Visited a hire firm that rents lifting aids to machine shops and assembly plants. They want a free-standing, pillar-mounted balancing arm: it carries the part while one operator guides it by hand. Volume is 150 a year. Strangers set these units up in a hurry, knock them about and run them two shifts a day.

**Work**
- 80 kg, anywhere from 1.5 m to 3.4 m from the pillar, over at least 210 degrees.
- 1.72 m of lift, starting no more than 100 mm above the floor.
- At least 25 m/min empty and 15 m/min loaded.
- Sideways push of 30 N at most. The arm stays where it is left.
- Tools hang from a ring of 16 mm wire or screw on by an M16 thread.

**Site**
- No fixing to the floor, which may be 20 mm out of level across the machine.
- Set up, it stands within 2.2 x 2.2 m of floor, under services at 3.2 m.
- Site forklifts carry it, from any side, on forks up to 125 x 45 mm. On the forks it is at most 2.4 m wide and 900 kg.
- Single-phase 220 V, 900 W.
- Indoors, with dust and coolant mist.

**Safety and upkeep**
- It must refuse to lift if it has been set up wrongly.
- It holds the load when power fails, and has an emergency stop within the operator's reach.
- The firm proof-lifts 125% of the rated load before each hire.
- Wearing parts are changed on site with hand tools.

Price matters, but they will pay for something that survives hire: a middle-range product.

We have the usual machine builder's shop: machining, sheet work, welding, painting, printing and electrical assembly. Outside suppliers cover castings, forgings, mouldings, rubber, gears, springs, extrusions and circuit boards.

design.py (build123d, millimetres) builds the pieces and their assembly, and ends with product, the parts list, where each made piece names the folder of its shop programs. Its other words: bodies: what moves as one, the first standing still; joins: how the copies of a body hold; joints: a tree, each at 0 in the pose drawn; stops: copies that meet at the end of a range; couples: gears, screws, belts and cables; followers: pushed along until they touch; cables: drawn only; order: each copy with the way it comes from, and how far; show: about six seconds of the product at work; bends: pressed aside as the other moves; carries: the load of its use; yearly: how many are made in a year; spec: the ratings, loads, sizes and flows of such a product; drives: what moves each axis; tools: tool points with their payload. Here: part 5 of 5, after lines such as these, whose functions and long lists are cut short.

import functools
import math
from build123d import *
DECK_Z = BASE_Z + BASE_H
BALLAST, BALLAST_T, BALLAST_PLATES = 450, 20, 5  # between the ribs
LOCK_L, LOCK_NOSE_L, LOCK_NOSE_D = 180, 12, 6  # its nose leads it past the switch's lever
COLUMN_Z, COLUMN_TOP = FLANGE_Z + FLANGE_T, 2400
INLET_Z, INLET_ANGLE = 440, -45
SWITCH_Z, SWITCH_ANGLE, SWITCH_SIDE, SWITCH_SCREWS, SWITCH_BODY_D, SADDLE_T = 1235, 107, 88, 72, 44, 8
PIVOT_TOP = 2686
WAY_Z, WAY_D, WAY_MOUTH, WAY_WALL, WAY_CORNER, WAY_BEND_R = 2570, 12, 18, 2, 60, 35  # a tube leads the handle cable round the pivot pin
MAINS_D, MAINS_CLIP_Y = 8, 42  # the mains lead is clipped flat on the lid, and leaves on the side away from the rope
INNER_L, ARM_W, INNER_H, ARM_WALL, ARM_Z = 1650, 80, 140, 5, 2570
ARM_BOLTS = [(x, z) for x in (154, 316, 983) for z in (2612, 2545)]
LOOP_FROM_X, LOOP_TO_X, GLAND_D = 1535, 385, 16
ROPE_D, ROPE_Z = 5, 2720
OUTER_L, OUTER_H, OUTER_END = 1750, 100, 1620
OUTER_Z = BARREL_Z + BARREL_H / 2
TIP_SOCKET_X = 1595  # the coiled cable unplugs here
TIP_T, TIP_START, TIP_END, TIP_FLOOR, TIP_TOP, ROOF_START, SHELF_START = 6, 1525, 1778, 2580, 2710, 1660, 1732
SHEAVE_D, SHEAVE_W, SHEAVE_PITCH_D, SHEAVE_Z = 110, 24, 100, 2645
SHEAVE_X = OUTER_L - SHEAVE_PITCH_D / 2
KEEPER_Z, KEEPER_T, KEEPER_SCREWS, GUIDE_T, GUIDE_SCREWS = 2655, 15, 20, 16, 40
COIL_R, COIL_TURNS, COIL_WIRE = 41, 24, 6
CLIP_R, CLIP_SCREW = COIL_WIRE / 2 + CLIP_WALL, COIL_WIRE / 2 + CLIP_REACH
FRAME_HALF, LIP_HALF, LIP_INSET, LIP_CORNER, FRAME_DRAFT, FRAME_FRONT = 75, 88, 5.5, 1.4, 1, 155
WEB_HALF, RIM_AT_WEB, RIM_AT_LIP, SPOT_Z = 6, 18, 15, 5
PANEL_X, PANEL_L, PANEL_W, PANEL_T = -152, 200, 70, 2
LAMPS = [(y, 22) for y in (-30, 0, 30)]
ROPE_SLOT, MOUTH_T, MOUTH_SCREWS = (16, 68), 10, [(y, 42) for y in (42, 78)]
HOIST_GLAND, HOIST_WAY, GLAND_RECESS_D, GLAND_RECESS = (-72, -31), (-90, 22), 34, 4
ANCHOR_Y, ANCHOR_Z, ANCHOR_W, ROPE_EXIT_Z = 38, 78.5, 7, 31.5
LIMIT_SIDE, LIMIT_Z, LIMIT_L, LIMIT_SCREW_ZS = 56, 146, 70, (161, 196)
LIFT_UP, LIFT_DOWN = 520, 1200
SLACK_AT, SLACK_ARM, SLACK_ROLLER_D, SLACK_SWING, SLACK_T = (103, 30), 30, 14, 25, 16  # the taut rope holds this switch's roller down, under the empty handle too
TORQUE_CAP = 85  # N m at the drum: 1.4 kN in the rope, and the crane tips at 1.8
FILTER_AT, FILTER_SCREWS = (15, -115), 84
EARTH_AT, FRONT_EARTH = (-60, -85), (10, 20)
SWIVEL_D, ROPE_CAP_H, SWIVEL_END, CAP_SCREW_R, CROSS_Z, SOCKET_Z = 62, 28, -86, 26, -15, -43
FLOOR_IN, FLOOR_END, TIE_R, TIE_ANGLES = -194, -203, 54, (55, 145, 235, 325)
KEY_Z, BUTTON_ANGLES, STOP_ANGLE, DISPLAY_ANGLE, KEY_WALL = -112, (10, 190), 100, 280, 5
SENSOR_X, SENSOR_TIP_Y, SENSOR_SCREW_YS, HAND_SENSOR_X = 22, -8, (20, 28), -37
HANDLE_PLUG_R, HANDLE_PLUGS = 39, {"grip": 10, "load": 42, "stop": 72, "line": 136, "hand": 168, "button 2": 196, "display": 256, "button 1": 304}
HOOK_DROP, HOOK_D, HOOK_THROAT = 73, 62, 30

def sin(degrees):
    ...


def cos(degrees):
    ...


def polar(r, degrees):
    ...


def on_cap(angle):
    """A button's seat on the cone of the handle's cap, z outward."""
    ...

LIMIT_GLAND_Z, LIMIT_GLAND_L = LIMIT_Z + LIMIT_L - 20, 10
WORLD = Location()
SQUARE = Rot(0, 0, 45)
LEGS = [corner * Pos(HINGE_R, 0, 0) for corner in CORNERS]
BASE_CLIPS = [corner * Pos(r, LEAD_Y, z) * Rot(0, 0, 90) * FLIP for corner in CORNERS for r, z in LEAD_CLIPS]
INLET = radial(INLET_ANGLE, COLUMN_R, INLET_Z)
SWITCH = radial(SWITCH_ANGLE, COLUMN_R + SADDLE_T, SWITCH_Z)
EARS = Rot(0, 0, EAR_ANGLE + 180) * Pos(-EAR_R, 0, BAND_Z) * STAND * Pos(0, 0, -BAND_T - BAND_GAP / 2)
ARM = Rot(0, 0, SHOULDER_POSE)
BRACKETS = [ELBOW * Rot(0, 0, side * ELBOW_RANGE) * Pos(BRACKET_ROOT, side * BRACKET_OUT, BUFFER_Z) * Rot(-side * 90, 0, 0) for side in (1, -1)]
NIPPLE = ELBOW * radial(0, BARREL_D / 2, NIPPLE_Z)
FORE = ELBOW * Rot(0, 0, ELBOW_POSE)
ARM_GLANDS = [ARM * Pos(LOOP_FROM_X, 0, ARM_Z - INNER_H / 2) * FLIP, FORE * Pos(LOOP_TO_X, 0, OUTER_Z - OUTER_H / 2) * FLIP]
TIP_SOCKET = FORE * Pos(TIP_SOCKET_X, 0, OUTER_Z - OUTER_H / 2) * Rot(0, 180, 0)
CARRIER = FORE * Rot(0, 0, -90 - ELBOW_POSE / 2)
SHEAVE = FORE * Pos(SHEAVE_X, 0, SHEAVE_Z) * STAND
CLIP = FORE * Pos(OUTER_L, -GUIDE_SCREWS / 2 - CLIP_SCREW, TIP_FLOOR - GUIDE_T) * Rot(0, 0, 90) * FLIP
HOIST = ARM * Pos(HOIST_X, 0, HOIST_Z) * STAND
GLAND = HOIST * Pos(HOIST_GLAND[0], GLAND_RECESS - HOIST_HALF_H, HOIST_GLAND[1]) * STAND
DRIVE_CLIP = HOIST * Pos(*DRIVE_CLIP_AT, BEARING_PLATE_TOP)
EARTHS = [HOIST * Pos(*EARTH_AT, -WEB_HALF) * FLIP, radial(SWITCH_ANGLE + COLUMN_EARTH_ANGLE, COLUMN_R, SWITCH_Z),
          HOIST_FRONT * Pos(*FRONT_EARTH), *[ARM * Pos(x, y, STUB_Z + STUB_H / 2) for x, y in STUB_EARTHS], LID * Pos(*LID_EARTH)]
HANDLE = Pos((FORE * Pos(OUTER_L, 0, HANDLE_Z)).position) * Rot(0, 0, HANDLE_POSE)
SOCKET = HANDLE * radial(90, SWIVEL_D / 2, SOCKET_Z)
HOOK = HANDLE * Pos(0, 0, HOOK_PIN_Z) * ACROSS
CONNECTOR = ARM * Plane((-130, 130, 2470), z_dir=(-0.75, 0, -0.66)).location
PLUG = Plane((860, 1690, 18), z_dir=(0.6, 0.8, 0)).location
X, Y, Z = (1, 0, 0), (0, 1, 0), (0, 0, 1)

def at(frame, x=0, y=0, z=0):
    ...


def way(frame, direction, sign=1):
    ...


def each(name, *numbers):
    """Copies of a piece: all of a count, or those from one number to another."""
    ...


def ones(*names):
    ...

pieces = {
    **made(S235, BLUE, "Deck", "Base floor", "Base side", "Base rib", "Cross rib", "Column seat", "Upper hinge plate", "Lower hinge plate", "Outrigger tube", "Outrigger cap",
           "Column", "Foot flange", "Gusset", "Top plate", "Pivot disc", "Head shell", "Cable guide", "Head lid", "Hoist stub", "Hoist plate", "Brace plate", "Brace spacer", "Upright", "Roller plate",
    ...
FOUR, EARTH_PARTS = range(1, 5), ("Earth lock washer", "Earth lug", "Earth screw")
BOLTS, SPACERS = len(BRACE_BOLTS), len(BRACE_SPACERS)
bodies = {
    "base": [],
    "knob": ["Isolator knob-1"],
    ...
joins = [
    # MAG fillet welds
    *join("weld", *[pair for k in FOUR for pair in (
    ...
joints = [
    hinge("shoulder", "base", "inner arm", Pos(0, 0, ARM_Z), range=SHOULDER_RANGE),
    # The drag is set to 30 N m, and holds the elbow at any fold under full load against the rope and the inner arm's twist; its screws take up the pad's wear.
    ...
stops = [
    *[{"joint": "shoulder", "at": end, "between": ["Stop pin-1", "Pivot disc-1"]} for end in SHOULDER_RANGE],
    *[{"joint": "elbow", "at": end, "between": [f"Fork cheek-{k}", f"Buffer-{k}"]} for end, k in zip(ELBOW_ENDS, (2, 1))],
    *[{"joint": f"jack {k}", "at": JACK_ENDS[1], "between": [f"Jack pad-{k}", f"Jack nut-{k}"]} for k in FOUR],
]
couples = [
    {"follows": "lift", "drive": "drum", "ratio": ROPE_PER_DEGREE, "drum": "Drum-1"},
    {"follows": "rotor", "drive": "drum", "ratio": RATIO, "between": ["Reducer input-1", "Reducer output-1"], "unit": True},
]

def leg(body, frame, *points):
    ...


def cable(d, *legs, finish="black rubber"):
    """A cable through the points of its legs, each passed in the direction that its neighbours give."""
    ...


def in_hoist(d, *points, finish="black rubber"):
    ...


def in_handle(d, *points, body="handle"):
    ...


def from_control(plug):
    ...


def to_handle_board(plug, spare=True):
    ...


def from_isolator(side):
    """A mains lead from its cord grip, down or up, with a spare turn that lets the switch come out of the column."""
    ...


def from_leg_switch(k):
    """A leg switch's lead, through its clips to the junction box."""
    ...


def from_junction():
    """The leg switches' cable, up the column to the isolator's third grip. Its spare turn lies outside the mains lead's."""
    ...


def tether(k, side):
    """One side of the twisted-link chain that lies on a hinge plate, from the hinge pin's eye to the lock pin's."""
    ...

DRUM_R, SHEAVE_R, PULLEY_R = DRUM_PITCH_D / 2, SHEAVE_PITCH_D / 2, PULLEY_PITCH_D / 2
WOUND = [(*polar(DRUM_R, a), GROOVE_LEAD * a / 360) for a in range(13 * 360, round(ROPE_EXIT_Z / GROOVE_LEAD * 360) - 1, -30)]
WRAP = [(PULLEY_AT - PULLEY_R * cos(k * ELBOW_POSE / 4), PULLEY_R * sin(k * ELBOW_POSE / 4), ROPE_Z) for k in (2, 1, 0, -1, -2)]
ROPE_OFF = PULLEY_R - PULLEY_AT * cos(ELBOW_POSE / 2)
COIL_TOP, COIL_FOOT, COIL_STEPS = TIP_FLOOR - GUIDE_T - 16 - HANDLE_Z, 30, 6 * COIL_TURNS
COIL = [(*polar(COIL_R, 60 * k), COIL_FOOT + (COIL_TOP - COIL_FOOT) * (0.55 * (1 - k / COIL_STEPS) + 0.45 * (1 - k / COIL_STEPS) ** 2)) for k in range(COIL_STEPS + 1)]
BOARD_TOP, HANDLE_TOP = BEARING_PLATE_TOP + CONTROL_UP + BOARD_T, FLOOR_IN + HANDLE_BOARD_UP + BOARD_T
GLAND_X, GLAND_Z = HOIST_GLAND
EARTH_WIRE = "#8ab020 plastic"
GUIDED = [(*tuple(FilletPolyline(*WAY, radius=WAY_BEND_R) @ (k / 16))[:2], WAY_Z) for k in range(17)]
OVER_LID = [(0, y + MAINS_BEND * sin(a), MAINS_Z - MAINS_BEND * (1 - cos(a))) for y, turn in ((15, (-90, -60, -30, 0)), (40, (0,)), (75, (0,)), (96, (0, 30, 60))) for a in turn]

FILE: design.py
# Supply rails and what they feed:
#   220 V, 10 A from the plug, through the isolator and the fused filter (3 x 1.5 mm2, earthed at the column and the frame, and by straps at jib and lid): servo drive (5.5 A, 16.9 A peak to the motor) and power supply.
#   24 V, 2.2 A from the power supply to the control board: motor brake (0.5 A), three fault lamps, the cam switch's three limits, the slack-rope switch, the four leg switches, the drive's inputs, and the handle.
#   5 V, 0.5 A from the regulator of each board: controller and RS-485; in the handle also load cell, grip sensor, hand sensor, two buttons and display.
#   Motor: power and encoder cables from the drive, brake cable from the control board. The braking resistor hangs on the drive.
#   Handle cable, 8 cores, through the slip ring: 24 V, 0 V, RS-485 and the stop button's two channels. It is drawn in on a wire with its end bare, which goes into a screw terminal.
#   Leg switches: a two-core lead from each to the junction box, which puts them in series, and a two-core cable from there to the isolator's through terminals.
#   From the isolator on, they take the two extra cores of the mains lead (5 x 1.5 mm2, all insulated for mains), which leave its sheath inside the hoist's gland and go on in a sleeve to a screw terminal on the control board.
# What stops the hoist without the controller:
#   The stop button and the final limit each open both stop channels: the brake's supply is cut and the drive ramps down in 0.15 s; its torque goes off after 0.2 s, when the brake has closed.
#   The brake's coil is fed through the drive's own brake contact, which opens on any alarm, and on 50 ms of silence on the bus. A suppressor diode lets the coil drop in some 20 ms.
#   The top limit opens the drive's input for lifting; the bottom limit and the slack-rope switch open the one for lowering.
#   The final limit also feeds the top limit. Holding both handle buttons bridges it for the stop channels alone, so that the load can be lowered off it, but not lifted.
# What keeps the crane down (it tips at 1.8 kN in the rope, at full reach):
#   The drive's input for lifting is fed through the four leg switches. A leg that is folded, unpinned or not on its jack, or a broken lead, stops all lifting and lights a fault lamp; lowering stays free.
#   The controller holds a loaded hook to 20 m/min, and stops lifting when the load cell reads 110% of the rated load.
#   A snag is quicker than the load cell, and the torque limit doesn't hold back the rotor. So the drive itself trips at 70 N m and brakes the rotor within 5 ms: 1.5 kN at most.
#   With 80 kg, the stop button gives 1.2 kN, and the spring brake alone, if the drive fails, 1.55 to 1.75 kN.
cables = [
    cable(ROPE_D,  # the wire rope, 7 x 19 stainless, 14 kN breaking load
          leg("drum", HOIST, (5, ANCHOR_Y, ANCHOR_Z), (30, ANCHOR_Y, ANCHOR_Z), (44, ANCHOR_Y - 1, ANCHOR_Z), (*polar(DRUM_R + 0.5, 22), ANCHOR_Z)),
          leg("inner arm", HOIST, *WOUND, (20, DRUM_R, ROPE_EXIT_Z), (FRAME_FRONT + MOUTH_T, DRUM_R, ROPE_EXIT_Z)),
          leg("inner arm", ARM, (INNER_L - 60, ROPE_OFF, ROPE_Z)), leg("inner arm", CARRIER, WRAP[0]), leg("carrier", CARRIER, *WRAP[1:-1]), leg("outer arm", CARRIER, WRAP[-1]),
          leg("outer arm", FORE, (60, ROPE_OFF, ROPE_Z),
              (SHEAVE_X - 60, 0.5, SHEAVE_Z + SHEAVE_R + 0.8), *[(SHEAVE_X + SHEAVE_R * cos(a), 0, SHEAVE_Z + SHEAVE_R * sin(a)) for a in (90, 60, 30, 0)], (OUTER_L, 0, SHEAVE_Z - 10), (OUTER_L, 0, TIP_FLOOR - GUIDE_T)),
          leg("rope end", HANDLE, (0, 0, 40), (0, 0, 2)), finish="dark grey steel"),
    *[tether(k, side) for k in FOUR for side in (1, -1)],
    *[from_leg_switch(k) for k in FOUR], from_junction(),
    cable(MAINS_D, leg("base", PLUG, (0, 0, 0), (0, 0, -40)),  # mains lead
          leg("base", WORLD, (690, 1420, 4), (505, 1135, 4), (400, 850, 5), (345, 640, 40), (310, 500, 190), (275, 410, DECK_Z + 10), (215, 310, DECK_Z + 35),
              (150, 205, 370), (85, 130, 450), (-20, 118, 495), (-105, 55, 495),
              (-115, -45, 490), (-50, -118, 484), (20, -150, 465), (85, -160, 447), (118, -138, INLET_Z)),
          leg("base", INLET, (0, 0, 50), (0, 0, 25), (0, 0, -12)), leg("base", WORLD, (30, -30, INLET_Z + 45), (0, 0, 650)), from_isolator(-1)[::-1]),
    cable(MAINS_D, from_isolator(1), leg("base", WORLD, (0, 0, 1900), (0, 0, COLUMN_TOP - 40)),  # up the column, twisting with the shoulder, and to the filter
          leg("inner arm", ARM, (0, -9, PIVOT_TOP - 40), *OVER_LID, (-5, 123, 2668), (-25, 123, 2615), (-55, 124, 2550)),
          leg("coupling", CONNECTOR, (0, 0, -62), (0, 0, -48), (0, 0, 0), (0, 0, 48), (0, 0, 62)), leg("inner arm", ARM, (-260, 105, 2420), (-360, 55, 2422)), leg("inner arm", GLAND, (0, 0, 50), (0, 0, 28), (0, 0, 10), (0, 0, -8), (0, 0, -20)),
          leg("inner arm", HOIST, (GLAND_X + 12, -120, GLAND_Z + 4), (FILTER_AT[0] - 33, FILTER_AT[1], -22))),
    cable(COIL_WIRE, leg("inner arm", HOIST, *from_control("handle"), (75, -72, BOARD_TOP + 36), (103, -76, BOARD_TOP + 5), (105, -82, 60), (124, *HOIST_WAY), (FRAME_FRONT + 30, *HOIST_WAY)),  # handle cable
          leg("inner arm", ARM, (-110, 0, WAY_Z), *GUIDED, (110, 0, WAY_Z), (154, 0, WAY_Z), (LOOP_FROM_X - 130, 0, WAY_Z), (LOOP_FROM_X - 80, 0, WAY_Z), (LOOP_FROM_X - 15, 0, WAY_Z - 20)),
          leg("inner arm", ARM_GLANDS[0], (0, 0, -15), (0, 0, 5), (0, 0, 28)), leg("inner arm", ARM, (LOOP_FROM_X + 18, -8, 2405), (LOOP_FROM_X + 10, -55, 2315)),
          leg("outer arm", FORE, (170, -50, 2275), (295, -22, 2335), (LOOP_TO_X - 12, 0, 2445)), leg("outer arm", ARM_GLANDS[1], (0, 0, 28), (0, 0, 5), (0, 0, -15)),
          leg("outer arm", FORE, (LOOP_TO_X + 30, 0, 2570), (LOOP_TO_X + 100, 0, OUTER_Z), (LOOP_TO_X + 150, 0, OUTER_Z), (TIP_SOCKET_X - 100, 0, OUTER_Z)),
          leg("outer arm", TIP_SOCKET, (45, 0, -49), (20, 0, -42), (3, 0, -22), (0, 0, -9))),
    cable(COIL_WIRE, leg("outer arm", TIP_SOCKET, (-26, 0, 24), (-45, -2, 22), (-82, -20, -8)), leg("outer arm", CLIP, (0, -35, CLIP_R), (0, -10, CLIP_R), (0, 10, CLIP_R)),  # coiled cable, plugged at both ends
          leg("outer arm", HANDLE, *COIL[:COIL_STEPS // 2]), leg("rope end", HANDLE, *COIL[COIL_STEPS // 2:], (*polar(47, 50), 27), (9, 54, 14)), leg("rope end", SOCKET, (-40, 0, 24), (-26, 0, 24))),
    cable(4, leg("inner arm", GLAND, (0, 0, -8), (0, 0, -18)),  # the leg switches' two cores, from the mains lead
          leg("inner arm", HOIST, (GLAND_X + 9, -126, GLAND_Z - 7), (-40, -116, -47), (10, -118, -50), (80, -120, -52), (112, -92, -48), (114, -66, -32), (113, -60, -12), (113, -60, 15), (116, -60, 110),
              (98, -60, BOARD_TOP + 46), (50, -74, BOARD_TOP + 52), (8, -80, BOARD_TOP + 48), (-13, -58, BOARD_TOP + 38), *from_control("outriggers")[::-1])),
    in_hoist(5, (48, -115, -22), (85, -105, -30), (105, -40, -70), (100, 60, -140), (75, 100, -165), (54, 108, -141)),  # filter to drive
    in_hoist(5, (-10, -93, -22), (-30, -78, -45), (-80, -75, -70), (-108, -68, -70), (-108, -49.5, -70)),  # filter to power supply
    in_hoist(3, (-18, -105, -16), (-40, -98, -22), (EARTH_AT[0] + 4, EARTH_AT[1] - 2, -7), finish=EARTH_WIRE),  # the frame's earth
    cable(3, leg("base", EARTHS[1], (0, -4, 1.8), (0, -7, 1.8)), leg("base", SWITCH, (0, SWITCH_BODY_D / 2, -9)), finish=EARTH_WIRE),  # the column's earth
    cable(3, leg("inner arm", EARTHS[2], (-4, 0, 1.8), (-8, 0, 4)), leg("inner arm", ARM, (-162, -17, 2657), (-144, -13, 2653)), leg("inner arm", EARTHS[3], (-8, 0, 3), (-4, 0, 1.8)), finish=EARTH_WIRE),  # the jib's earth
    cable(3, leg("inner arm", EARTHS[4], (4, 0, 1.8), (9, 0, 3), (18, 1, 16), (19, 4, 50)), leg("inner arm", EARTHS[5], (-54, 0, 6), (-30, 0, 2), (-4, 0, 1.8)), finish=EARTH_WIRE),  # the lid's earth
    in_hoist(7, (18, 108, -141), (16, 102, -168), (6, 80, -178), (0, 54, -167)),  # motor power
    in_hoist(5, (-18, 108, -141), (-18, 104, -180), (-8, 80, -208), (0, 54, -209)),  # encoder
    in_hoist(4, *from_control("brake"), (60, -44, BOARD_TOP + 34), (108, -46, 110), (108, -50, 15), (108, -50, -15), (100, -20, -60), (50, 45, -150), (15, 47, -167)),  # brake
    in_hoist(4, *from_control("supply"), (60, -100, BOARD_TOP + 34), (88, -94, 112), (92, -66, 55), (102, -58, 15), (102, -58, -15), (70, -70, -70), (-40, -70, -115), (-100, -35, -110), (-108, -30, -88)),  # 24 V

    cable(6, leg("inner arm", HOIST, *from_control("drive"), (-39, -38, BOARD_TOP + 31), (-44, -23, BOARD_TOP + 36), (-48, -9, BOARD_TOP + 26), (-51, -1, BOARD_TOP + 8)), leg("inner arm", DRIVE_CLIP, (0, -21, CLIP_R + 3), (0, -6, CLIP_R), (0, 6, CLIP_R)),  # drive's bus, stop and travel inputs, and brake contact
          leg("inner arm", HOIST, (-56, 52, 111), (-78, 70, 104), (-104, 72, 65), (-108, 71, 15), (-108, 71, -15), (-106, 82, -90), (-100, 96, -150), (-91, 101, -172), (-73, 105, -177), (-57, 108, -163), (-54, 108, -141))),
    in_hoist(4, (-75, 108, -60), (-94, 98, -50), (-102, 80, -15), (-102, 80, 12), (-88, 104, 28), (-68, 120, 20), (-49, 125, 16)),  # braking resistor
    in_hoist(5, *from_control("limits"), (0, -62, LIMIT_GLAND_Z - 38), (0, -68, LIMIT_GLAND_Z - 15), (0, -53, LIMIT_GLAND_Z - 1), (0, -LIMIT_SIDE / 2 - LIMIT_GLAND_L, LIMIT_GLAND_Z)),
    in_hoist(3, *from_control("slack"), (50, -34, BOARD_TOP + 34), (SLACK_AT[0], -20, 110), (SLACK_AT[0], -12, 50), (SLACK_AT[0], -12, WEB_HALF + SLACK_T)),
    *[in_hoist(2.5, *from_control(f"lamp {k + 1}"), (-80, y / 2 - 68, BOARD_TOP + 26), (-105, y - 25, 100), (PANEL_X + 36, y, z + 6), (PANEL_X + 20, y, z)) for k, (y, z) in enumerate(LAMPS)],
    # The socket's wires lie once round the slip ring, so that they are soldered before the rope cap goes on. The rotor's crimped contacts pass the grommet one by one, and then go into their housing.
    in_handle(3, (0, 22, SOCKET_Z), (-1.6, 16.8, SOCKET_Z), *[(*polar(r, 112 + 40 * k), SOCKET_Z) for k, r in enumerate((14.8, 15, 15, 15, 15, 14.5, 13.5, 12, 10))], body="rope end"),
    in_handle(3, (0, 0, -57.5), (0, 0, -92), (*polar(4, 145), -102), (*polar(14, 145), -104), (*polar(32, 138), -118), *to_handle_board("line")),
    in_handle(2.5, (*polar(17, 42), -139), (*polar(30, 38), -140), *to_handle_board("load")),
    in_handle(2, (SENSOR_X + 6, 15, FLOOR_IN + 4), (37, 10, FLOOR_IN + 9), (47, 8, FLOOR_IN + 15), (53, 8, HANDLE_TOP + 4), (49, 8, HANDLE_TOP + 20), *to_handle_board("grip", False)),
    in_handle(2, (HAND_SENSOR_X, 0, FLOOR_END + 16), (-42, 2, FLOOR_END + 23), (-51, 6, FLOOR_END + 25), (-53, 9, HANDLE_TOP + 6), (-49, 9, HANDLE_TOP + 20), *to_handle_board("hand", False)),
    *[cable(2.5, leg("handle", HANDLE * on_cap(a), (0, 0, -depth), (3, 0, -depth - 3)), leg("handle", HANDLE, (*polar(35, a - (a + 8 - HANDLE_PLUGS[name]) % 360 / 2), -134), *to_handle_board(name)))
      for a, depth, name in ((BUTTON_ANGLES[0], 24, "button 1"), (BUTTON_ANGLES[1], 24, "button 2"), (STOP_ANGLE, 26, "stop"), (DISPLAY_ANGLE, 10, "display"))],
]


def put(copies, frame=WORLD, axis=Z, sign=1, travel=60):
    return {"put": [copies] if isinstance(copies, str) else copies, "from": way(frame, axis, sign), "travel": travel}


def start(*copies):
    return {"put": list(copies)}


def group(name, *steps):
    return {"group": name, "steps": list(steps)}


def rings(name, k=1):
    return [f"{name} outer ring-{k}", f"{name} inner ring-{k}"]


def outrigger_steps(k):
    frame = LEGS[k - 1]
    return [
        group(f"outrigger {k}", start(f"Outrigger tube-{k}"), put(f"Hinge bush-{k}", travel=140), put(f"Jack nut-{k}", travel=140), put(f"Outrigger cap-{k}", frame, X, -1), put(f"Outrigger cap-{k + 4}", frame, X)),
        put(f"@outrigger {k}", frame, X, travel=150), put(f"Hinge pin-{k}", travel=180), put(f"Hinge shim-{k}", sign=-1, travel=20), put(f"Hinge circlip-{k}", sign=-1, travel=20), put(f"Eye bolt-{k}", travel=20),
        group(f"lock pin {k}", start(f"Lock pin-{k}"), put(f"Lock pin washer-{k}"), put(f"Eye bolt-{k + 4}")), put(f"@lock pin {k}", travel=LOCK_L + 10),
        group(f"foot {k}", start(f"Foot stud-{k}", f"Foot pad-{k}", f"Foot sole-{k}"), put(f"Foot nut-{k}", travel=70)), put(f"@foot {k}", sign=-1),
        put([f"Jack screw-{k}", f"Jack pad-{k}", f"Jack sole-{k}"], sign=-1, travel=240),
        put(f"Handwheel-{k}"), put(f"Handwheel washer-{k}"), put(f"Handwheel screw-{k}")]


def earth_steps(k):
    return [put(f"{name}-{k}", EARTHS[k - 1], travel=20) for name in EARTH_PARTS]


def roller_steps(k):
    return [group(f"roller {k}", start(f"Roller-{k}"), put(rings("Roller", k), sign=-1), put(f"Roller spacer-{k}"), put(rings("Roller", k + 2)), put(f"Eccentric sleeve-{k}", travel=90)),
            put(f"@roller {k}", sign=-1), put(f"Roller washer-{k}", sign=-1), put(f"Roller bolt-{k}", sign=-1, travel=110)]


def pulley_steps(k):
    return [group(f"pulley {k}", start(f"Elbow pulley-{k}"), put(rings("Pulley", k), sign=-1), put(f"Pulley circlip-{k}", sign=-1), put(f"Pulley sleeve-{k}", sign=-1)),
            put(f"@pulley {k}"), put(f"Pulley screw-{k}")]


order = [
    start("Deck-1"), *[put(plate, sign=-1, travel=130) for plate in each("Ballast plate", BALLAST_PLATES)], *[put(each(name, 2), sign=-1, travel=130) for name in ("Base rib", "Cross rib")],
    *[put(side, sign=-1, travel=130) for side in each("Base side", 4)], put("Base floor-1", sign=-1), put(each("Lower hinge plate", 4), sign=-1), put(each("Upper hinge plate", 4)), put("Column seat-1"),
    *[put([f"Leg switch-{k}", f"Leg switch lever-{k}"], sign=-1) for k in FOUR], put(each("Leg switch screw", 8), sign=-1),
    put(["Junction box-1", *each("Base clip", len(BASE_CLIPS))], sign=-1), put([*each("Junction screw", 2), *each("Base clip screw", len(BASE_CLIPS))], sign=-1),
    *[step for k in FOUR for step in outrigger_steps(k)],

    group("pivot", start("Top plate-1"), put("Pivot hub-1", sign=-1), put("Pivot disc-1")),
    group("column", start("Foot flange-1"), put("Column-1"), *[put(f"Gusset-{k + 1}", SQUARE * Rot(0, 0, 60 * k), X, travel=100) for k in range(6)],
          put("Roller band-1", travel=760), put("@pivot"), put("Pivot pin-1", travel=90), put(each("Slew buffer", 2))),
    put("@column"), put(each("Flange washer", 6)), put(each("Flange bolt", 6)), put("Cable gland-1", INLET, travel=20),
    *earth_steps(2),
    put("Switch saddle-1", SWITCH), put(ones("Isolator", "Isolator knob"), SWITCH, travel=80), put(each("Isolator screw", 2), SWITCH),
    put("Band bolt-1", EARS, sign=-1, travel=20), put("Band nut-1", EARS, travel=10),

    group("inner arm", start("Head shell-1"), put("Cable guide-1", travel=130), put("Lower insert-1", sign=-1), put("Upper insert-1"), put("Hoist stub-1", ARM, X, -1), put("Hoist plate-1", ARM, X, -1), put("Inner arm-1", ARM, X),
          put(each("Crush sleeve", len(ARM_BOLTS)), ARM, Y, travel=100), put("Elbow barrel-1", ARM, X), put("Buffer bracket-1", ARM, Y), put("Buffer bracket-2", ARM, Y, -1),
          put("Stop pin-1", sign=-1), put("Shoulder cup-1", sign=-1), put("Shoulder cup-2"), put("Shoulder cone-1", sign=-1), put("Shoulder seal-1", sign=-1)),
    put("@inner arm", travel=260), put("Shoulder cone-2"), put("Pivot tab washer-1"), put("Pivot nut-1"), group("lid", start("Head lid-1"), put("Lid grommet-1")), put("@lid"), put(each("Lid screw", 4)),
    put(ones("Lead clip", "Lead hood")), put(["Clip screw-1", *each("Hood screw", 2)]), put("Cable gland-3", sign=-1), *earth_steps(4), *earth_steps(5), *earth_steps(6),
    group("upright", start("Roller plate-1"), put("Upright-1"), put(each("Crush sleeve", len(ARM_BOLTS) + 1, BOLTS - SPACERS), ARM, Y, travel=100)),
    put("Brace plate-1", ARM, Y), put(each("Brace washer", BOLTS), ARM, Y), put("@upright", ARM, X, travel=150), put(each("Brace bolt", BOLTS), ARM, Y, travel=120),
    put(each("Brace spacer", SPACERS), ARM, Y, -1, 120), put("Brace plate-2", ARM, Y, -1), put(each("Brace washer", BOLTS + 1, 2 * BOLTS), ARM, Y, -1), put(each("Brace nut", BOLTS), ARM, Y, -1),
    *roller_steps(1), *roller_steps(2),

    put("Elbow bearing cup-1", sign=-1), put("Elbow bearing cup-2"), put("Elbow bearing cone-1", sign=-1), put("Elbow bearing cone-2"), put("Elbow seal-1", sign=-1), put("Elbow seal-2"), put("Upper sleeve-1"), put("Grease nipple-1", NIPPLE),
    group("outer arm", start("Outer arm-1"), put("Fork back-1", FORE, X, -1), put("Fork cheek-1", FORE, Y), put("Fork cheek-2", FORE, Y, -1), put("Upper lug-1"), put("Lower lug-1", sign=-1), put("Shaft keeper-1"),
          put("Tip cheek-1", FORE, Y), put("Tip cheek-2", FORE, Y, -1), put("Tip front-1", FORE, X), put("Tip roof-1"), put("Tip shelf-1", sign=-1),
          put("Blind grommet-1", FORE, Y, -1), put(["Cable gland-4", "Panel socket-2"], sign=-1), {"put": ["Drag pad-1"], "path": [[0, 0, 20], way(FORE, (-150, 0, 0))]}),
    put("@outer arm", FORE, X, travel=200), put("Lower sleeve-1", sign=-1), put("Elbow shaft-1", travel=280), put("Elbow tab washer-1", sign=-1), put("Elbow nut-1", sign=-1),
    put("Carrier bush-1", travel=70), put("Carrier bush-2"), put("Carrier washer-1"), group("carrier", start("Pulley plate-1"), put("Carrier pin-1", sign=-1)), put("@carrier", travel=70), put("Carrier screw-1", sign=-1, travel=200),
    *[put(each(name, 4), sign=-1) for name in ("Drag spring", "Drag seat")], put("Elbow cup-1", sign=-1), *[put(each(name, 4), sign=-1) for name in ("Cup screw", "Drag screw", "Drag nut")],
    *[put(f"Buffer-{k}", BRACKETS[k - 1], sign=-1, travel=16) for k in (1, 2)],
    *[{"put": [f"Buffer nut-{k}"], "path": [way(BRACKETS[k - 1], (0, 0, 9)), [0, 0, 80]]} for k in (1, 2)],
    *pulley_steps(1), *pulley_steps(2),
    put("Rope keeper-1", FORE, X, -1, 250), put(each("Keeper screw", 2), FORE, X),
    group("sheave", start("Tip sheave-1"), put(rings("Sheave"), SHEAVE, sign=-1), put("Sheave circlip-1", SHEAVE, sign=-1), put("Sheave spacer-1", SHEAVE), put("Sheave spacer-2", SHEAVE, sign=-1)),
    {"put": ["@sheave"], "path": [way(FORE, (-24, 0, 0)), [0, 0, -190]]}, put("Sheave pin-1", SHEAVE, travel=110), put("Pin shim-1", SHEAVE, sign=-1), put("Pin circlip-1", SHEAVE, sign=-1),
    put("Rope guide-1", sign=-1), put("Cable clip-1", sign=-1), put(each("Guide screw", 2), sign=-1), put("Cable plug-2", sign=-1),

    group("hoist", start("Hoist frame-1"), put(each("Web grommet", 2), HOIST, travel=100), put(each("Pillar", 3), HOIST, travel=100), put(each("Pillar screw", 3), HOIST, sign=-1), put(ones("Reducer case", "Reducer output", "Reducer input"), HOIST, sign=-1, travel=120),
          put(each("Reducer screw", 4), HOIST, sign=-1), put(ones("Servo motor", "Motor shaft"), HOIST, sign=-1), put(each("Motor screw", 4), HOIST, sign=-1),
          put("Drum dowel-1", HOIST), put("Drum-1", HOIST, travel=100), put("Drum shaft-1", HOIST), put(each("Drum screw", 4), HOIST), put("Rope stop-1", HOIST), put(each("Keeper sleeve", 3), HOIST, travel=100),
          put(ones("Servo drive", "Mains filter", "Power supply"), HOIST, sign=-1, travel=100), put("Braking resistor-1", HOIST, travel=100), put(each("Unit screw", 4), HOIST, sign=-1), *earth_steps(1), *earth_steps(3),
          put([*each("Unit screw", 5, 6), *each("Supply screw", 2)], HOIST), put(ones("Slack switch", "Slack lever"), HOIST, travel=100), put(each("Slack screw", 2), HOIST),
          put(rings("Drum"), HOIST, travel=80), put("Bearing plate-1", HOIST, travel=80), put(each("Plate screw", 3), HOIST), put("Cable clip-2", HOIST), put("Clip screw-2", HOIST),
          put("Limit coupling-1", HOIST), put("Coupling screw-1", HOIST, X, travel=12),
          group("limits", start("Limit bracket-1"), put(ones("Limit switch", "Limit shaft"), HOIST, Y, -1), put(each("Switch screw", 2), HOIST, Y)),
          put("@limits", HOIST), put(each("Bracket screw", 2), HOIST), put("Coupling screw-2", HOIST, X, travel=12), put(each("Control standoff", 4), HOIST), put("Control board-1", HOIST), put(each("Control screw", 4), HOIST),
          put("Lamp panel-1", HOIST, X, -1), put(each("Panel screw", 4), HOIST, X, -1), put(each("Fault lamp", 3), HOIST, X, -1), put("Rope mouth-1", HOIST, X), put(each("Mouth screw", 2), HOIST, X), put("Rope brush-1", HOIST, X),
          put("Cable gland-2", sign=-1), put("Cover gasket-1", HOIST, travel=170), put("Cover gasket-2", HOIST, sign=-1, travel=170),
          put("Hoist cover-1", HOIST, travel=170), put("Hoist cover-2", HOIST, sign=-1, travel=170),
          put(each("Cover washer", 4)), put(each("Cover screw", 4)), put(each("Cover washer", 5, 8), sign=-1), put(each("Cover screw", 5, 8), sign=-1)),
    put("Hoist foot-1", ARM, X, -1), put("@hoist", ARM, X, -1), put(each("Hoist washer", 4), ARM, X, travel=10), put(each("Hoist bolt", 4), ARM, X, travel=46),
    put("Line connector-1", ARM, Y),

    group("handle", start("Spindle-1"), put("Spindle grommet-1", HANDLE * Rot(0, 0, 145), X), put("Slip ring coupling-1"), put("Load cell-1", sign=-1), put("Load rod-1", sign=-1),
          put("Handle cap-1"), put(each("Handle cap screw", 3)), put(each("Cap insert", 4), sign=-1),
          *[step for copy, a, k in zip(("Push button-1", "Push button-2", "Stop button-1"), (*BUTTON_ANGLES, STOP_ANGLE), (1, 2, 3)) for step in (
              put(copy, HANDLE * on_cap(a), travel=30), {"put": [f"Button nut-{k}"], "path": [way(HANDLE * on_cap(a), (0, 0, -22)), [0, 0, -50]]})],
          put("Weight display-1", HANDLE * on_cap(DISPLAY_ANGLE)), put("Swivel housing-1"), put(rings("Swivel", 1)), put(rings("Swivel", 2)), put("Spindle tab washer-1"), put("Spindle nut-1"), put("Panel socket-1", SOCKET),
          group("rope cap", start("Rope cap-1"), put(ones("Slip ring stator", "Slip ring rotor"), sign=-1), put(each("Slip ring screw", 2), sign=-1)),
          put("@rope cap"), put(each("Rope cap screw", 4)), put(each("Catch spacer", 3), sign=-1), put("Catch plate-1", sign=-1, travel=230), put(each("Catch washer", 3), sign=-1),
          put(each("Catch screw", 3), sign=-1, travel=80), put("Handle shell-1", sign=-1, travel=260),
          group("grip", start("Grip-1"), put("Grip bush-1"), put("Grip bush-2", sign=-1), put("Push post-1"),
                group("floor", start("Handle floor-1"), put("Floor bush-1")), put("@floor"), put(each("Grip peg", 2)), put("Grip sensor-1"), put("Hand sensor-1"), put("Sensor nut-1"), put([*each("Sensor screw", 2), "Post screw-1"]),
                put(each("Handle standoff", 3)), put("Handle board-1"), put(each("Handle board screw", 3))),
          put("@grip", sign=-1, travel=230), put(each("Tie screw", 4), sign=-1, travel=70), put("Clevis-1", sign=-1), put("Clevis set screw-1", HANDLE, X, -1),
          put(ones("Hook", "Hook latch"), sign=-1), put("Hook bolt-1", HANDLE, X, travel=70), put("Hook nut-1", HANDLE, X, -1), put("Rope socket-1"), put("Cross screw-1", HANDLE, X), put("Cable plug-1", SOCKET)),
    put("@handle", sign=-1), put("Mains plug-1"),
    group("level", start("Spirit level-1"), put(each("Level magnet", 2), axis=X, sign=-1)), put("@level", axis=X),
]

product = {
    "name": "Movable pillar balancer with folding jib and servo rope hoist",
    "yearly": 150,
    "pieces": pieces,
    "bodies": bodies,
    "joins": joins,
    "joints": joints,
    "stops": stops,
    "couples": couples,
    "followers": [{"joint": f"leg switch {k}", "between": [f"Leg switch lever-{k}", f"Lock pin-{k}"], "toward": 1} for k in FOUR],
    "bends": [[buffer, "Stop pin-1"] for buffer in each("Slew buffer", 2)],
    "cables": cables,
    "order": order,
    # 80 kg and the handle ask 50 N m, and 64 with losses while speeding up at 1 m/s2. Motor and gearing could give 90, and 260 at the peak: the drive's own torque limit holds both to the cap. The brake holds 96.
    "drives": [{"joint": "drum", "by": ["Servo motor-1", "Motor shaft-1"], "rated": TORQUE_CAP, "peak": TORQUE_CAP, "speed": 450, "brake": True}],
    "tools": [{"on": "Hook-1", "at": at(HOOK, 0, 2 - HOOK_DROP - HOOK_THROAT / 2), "payload_kg": 80}],
    "carries": [{"on": ["Hook-1"], "newtons": 785}],
    "show": [
        {"move": {"elbow": 70, "carrier": -35, "shoulder": 35}, "seconds": 1.5},
        {"move": {"drum": 950, "swivel": 90}, "seconds": 1.3},
        {"move": {"drum": -300}, "seconds": 1.3},
        {"move": {"shoulder": 120, "elbow": 150, "carrier": -75, "swivel": 270}, "seconds": 1.8},
        {"move": {"drum": 600}, "seconds": 1},
        {"move": {"shoulder": 0, "elbow": 0, "carrier": 0, "drum": 0, "swivel": 360}, "seconds": 2},
    ],
    "spec": {"grams": 645000, "volts": 220, "watts": 900,
             "work": [{"drive": "drum", "by": "motor", "out": "lift", "travel": LIFT_UP + LIFT_DOWN, "newtons": 785, "rated": 1000 * TORQUE_CAP}]},
}
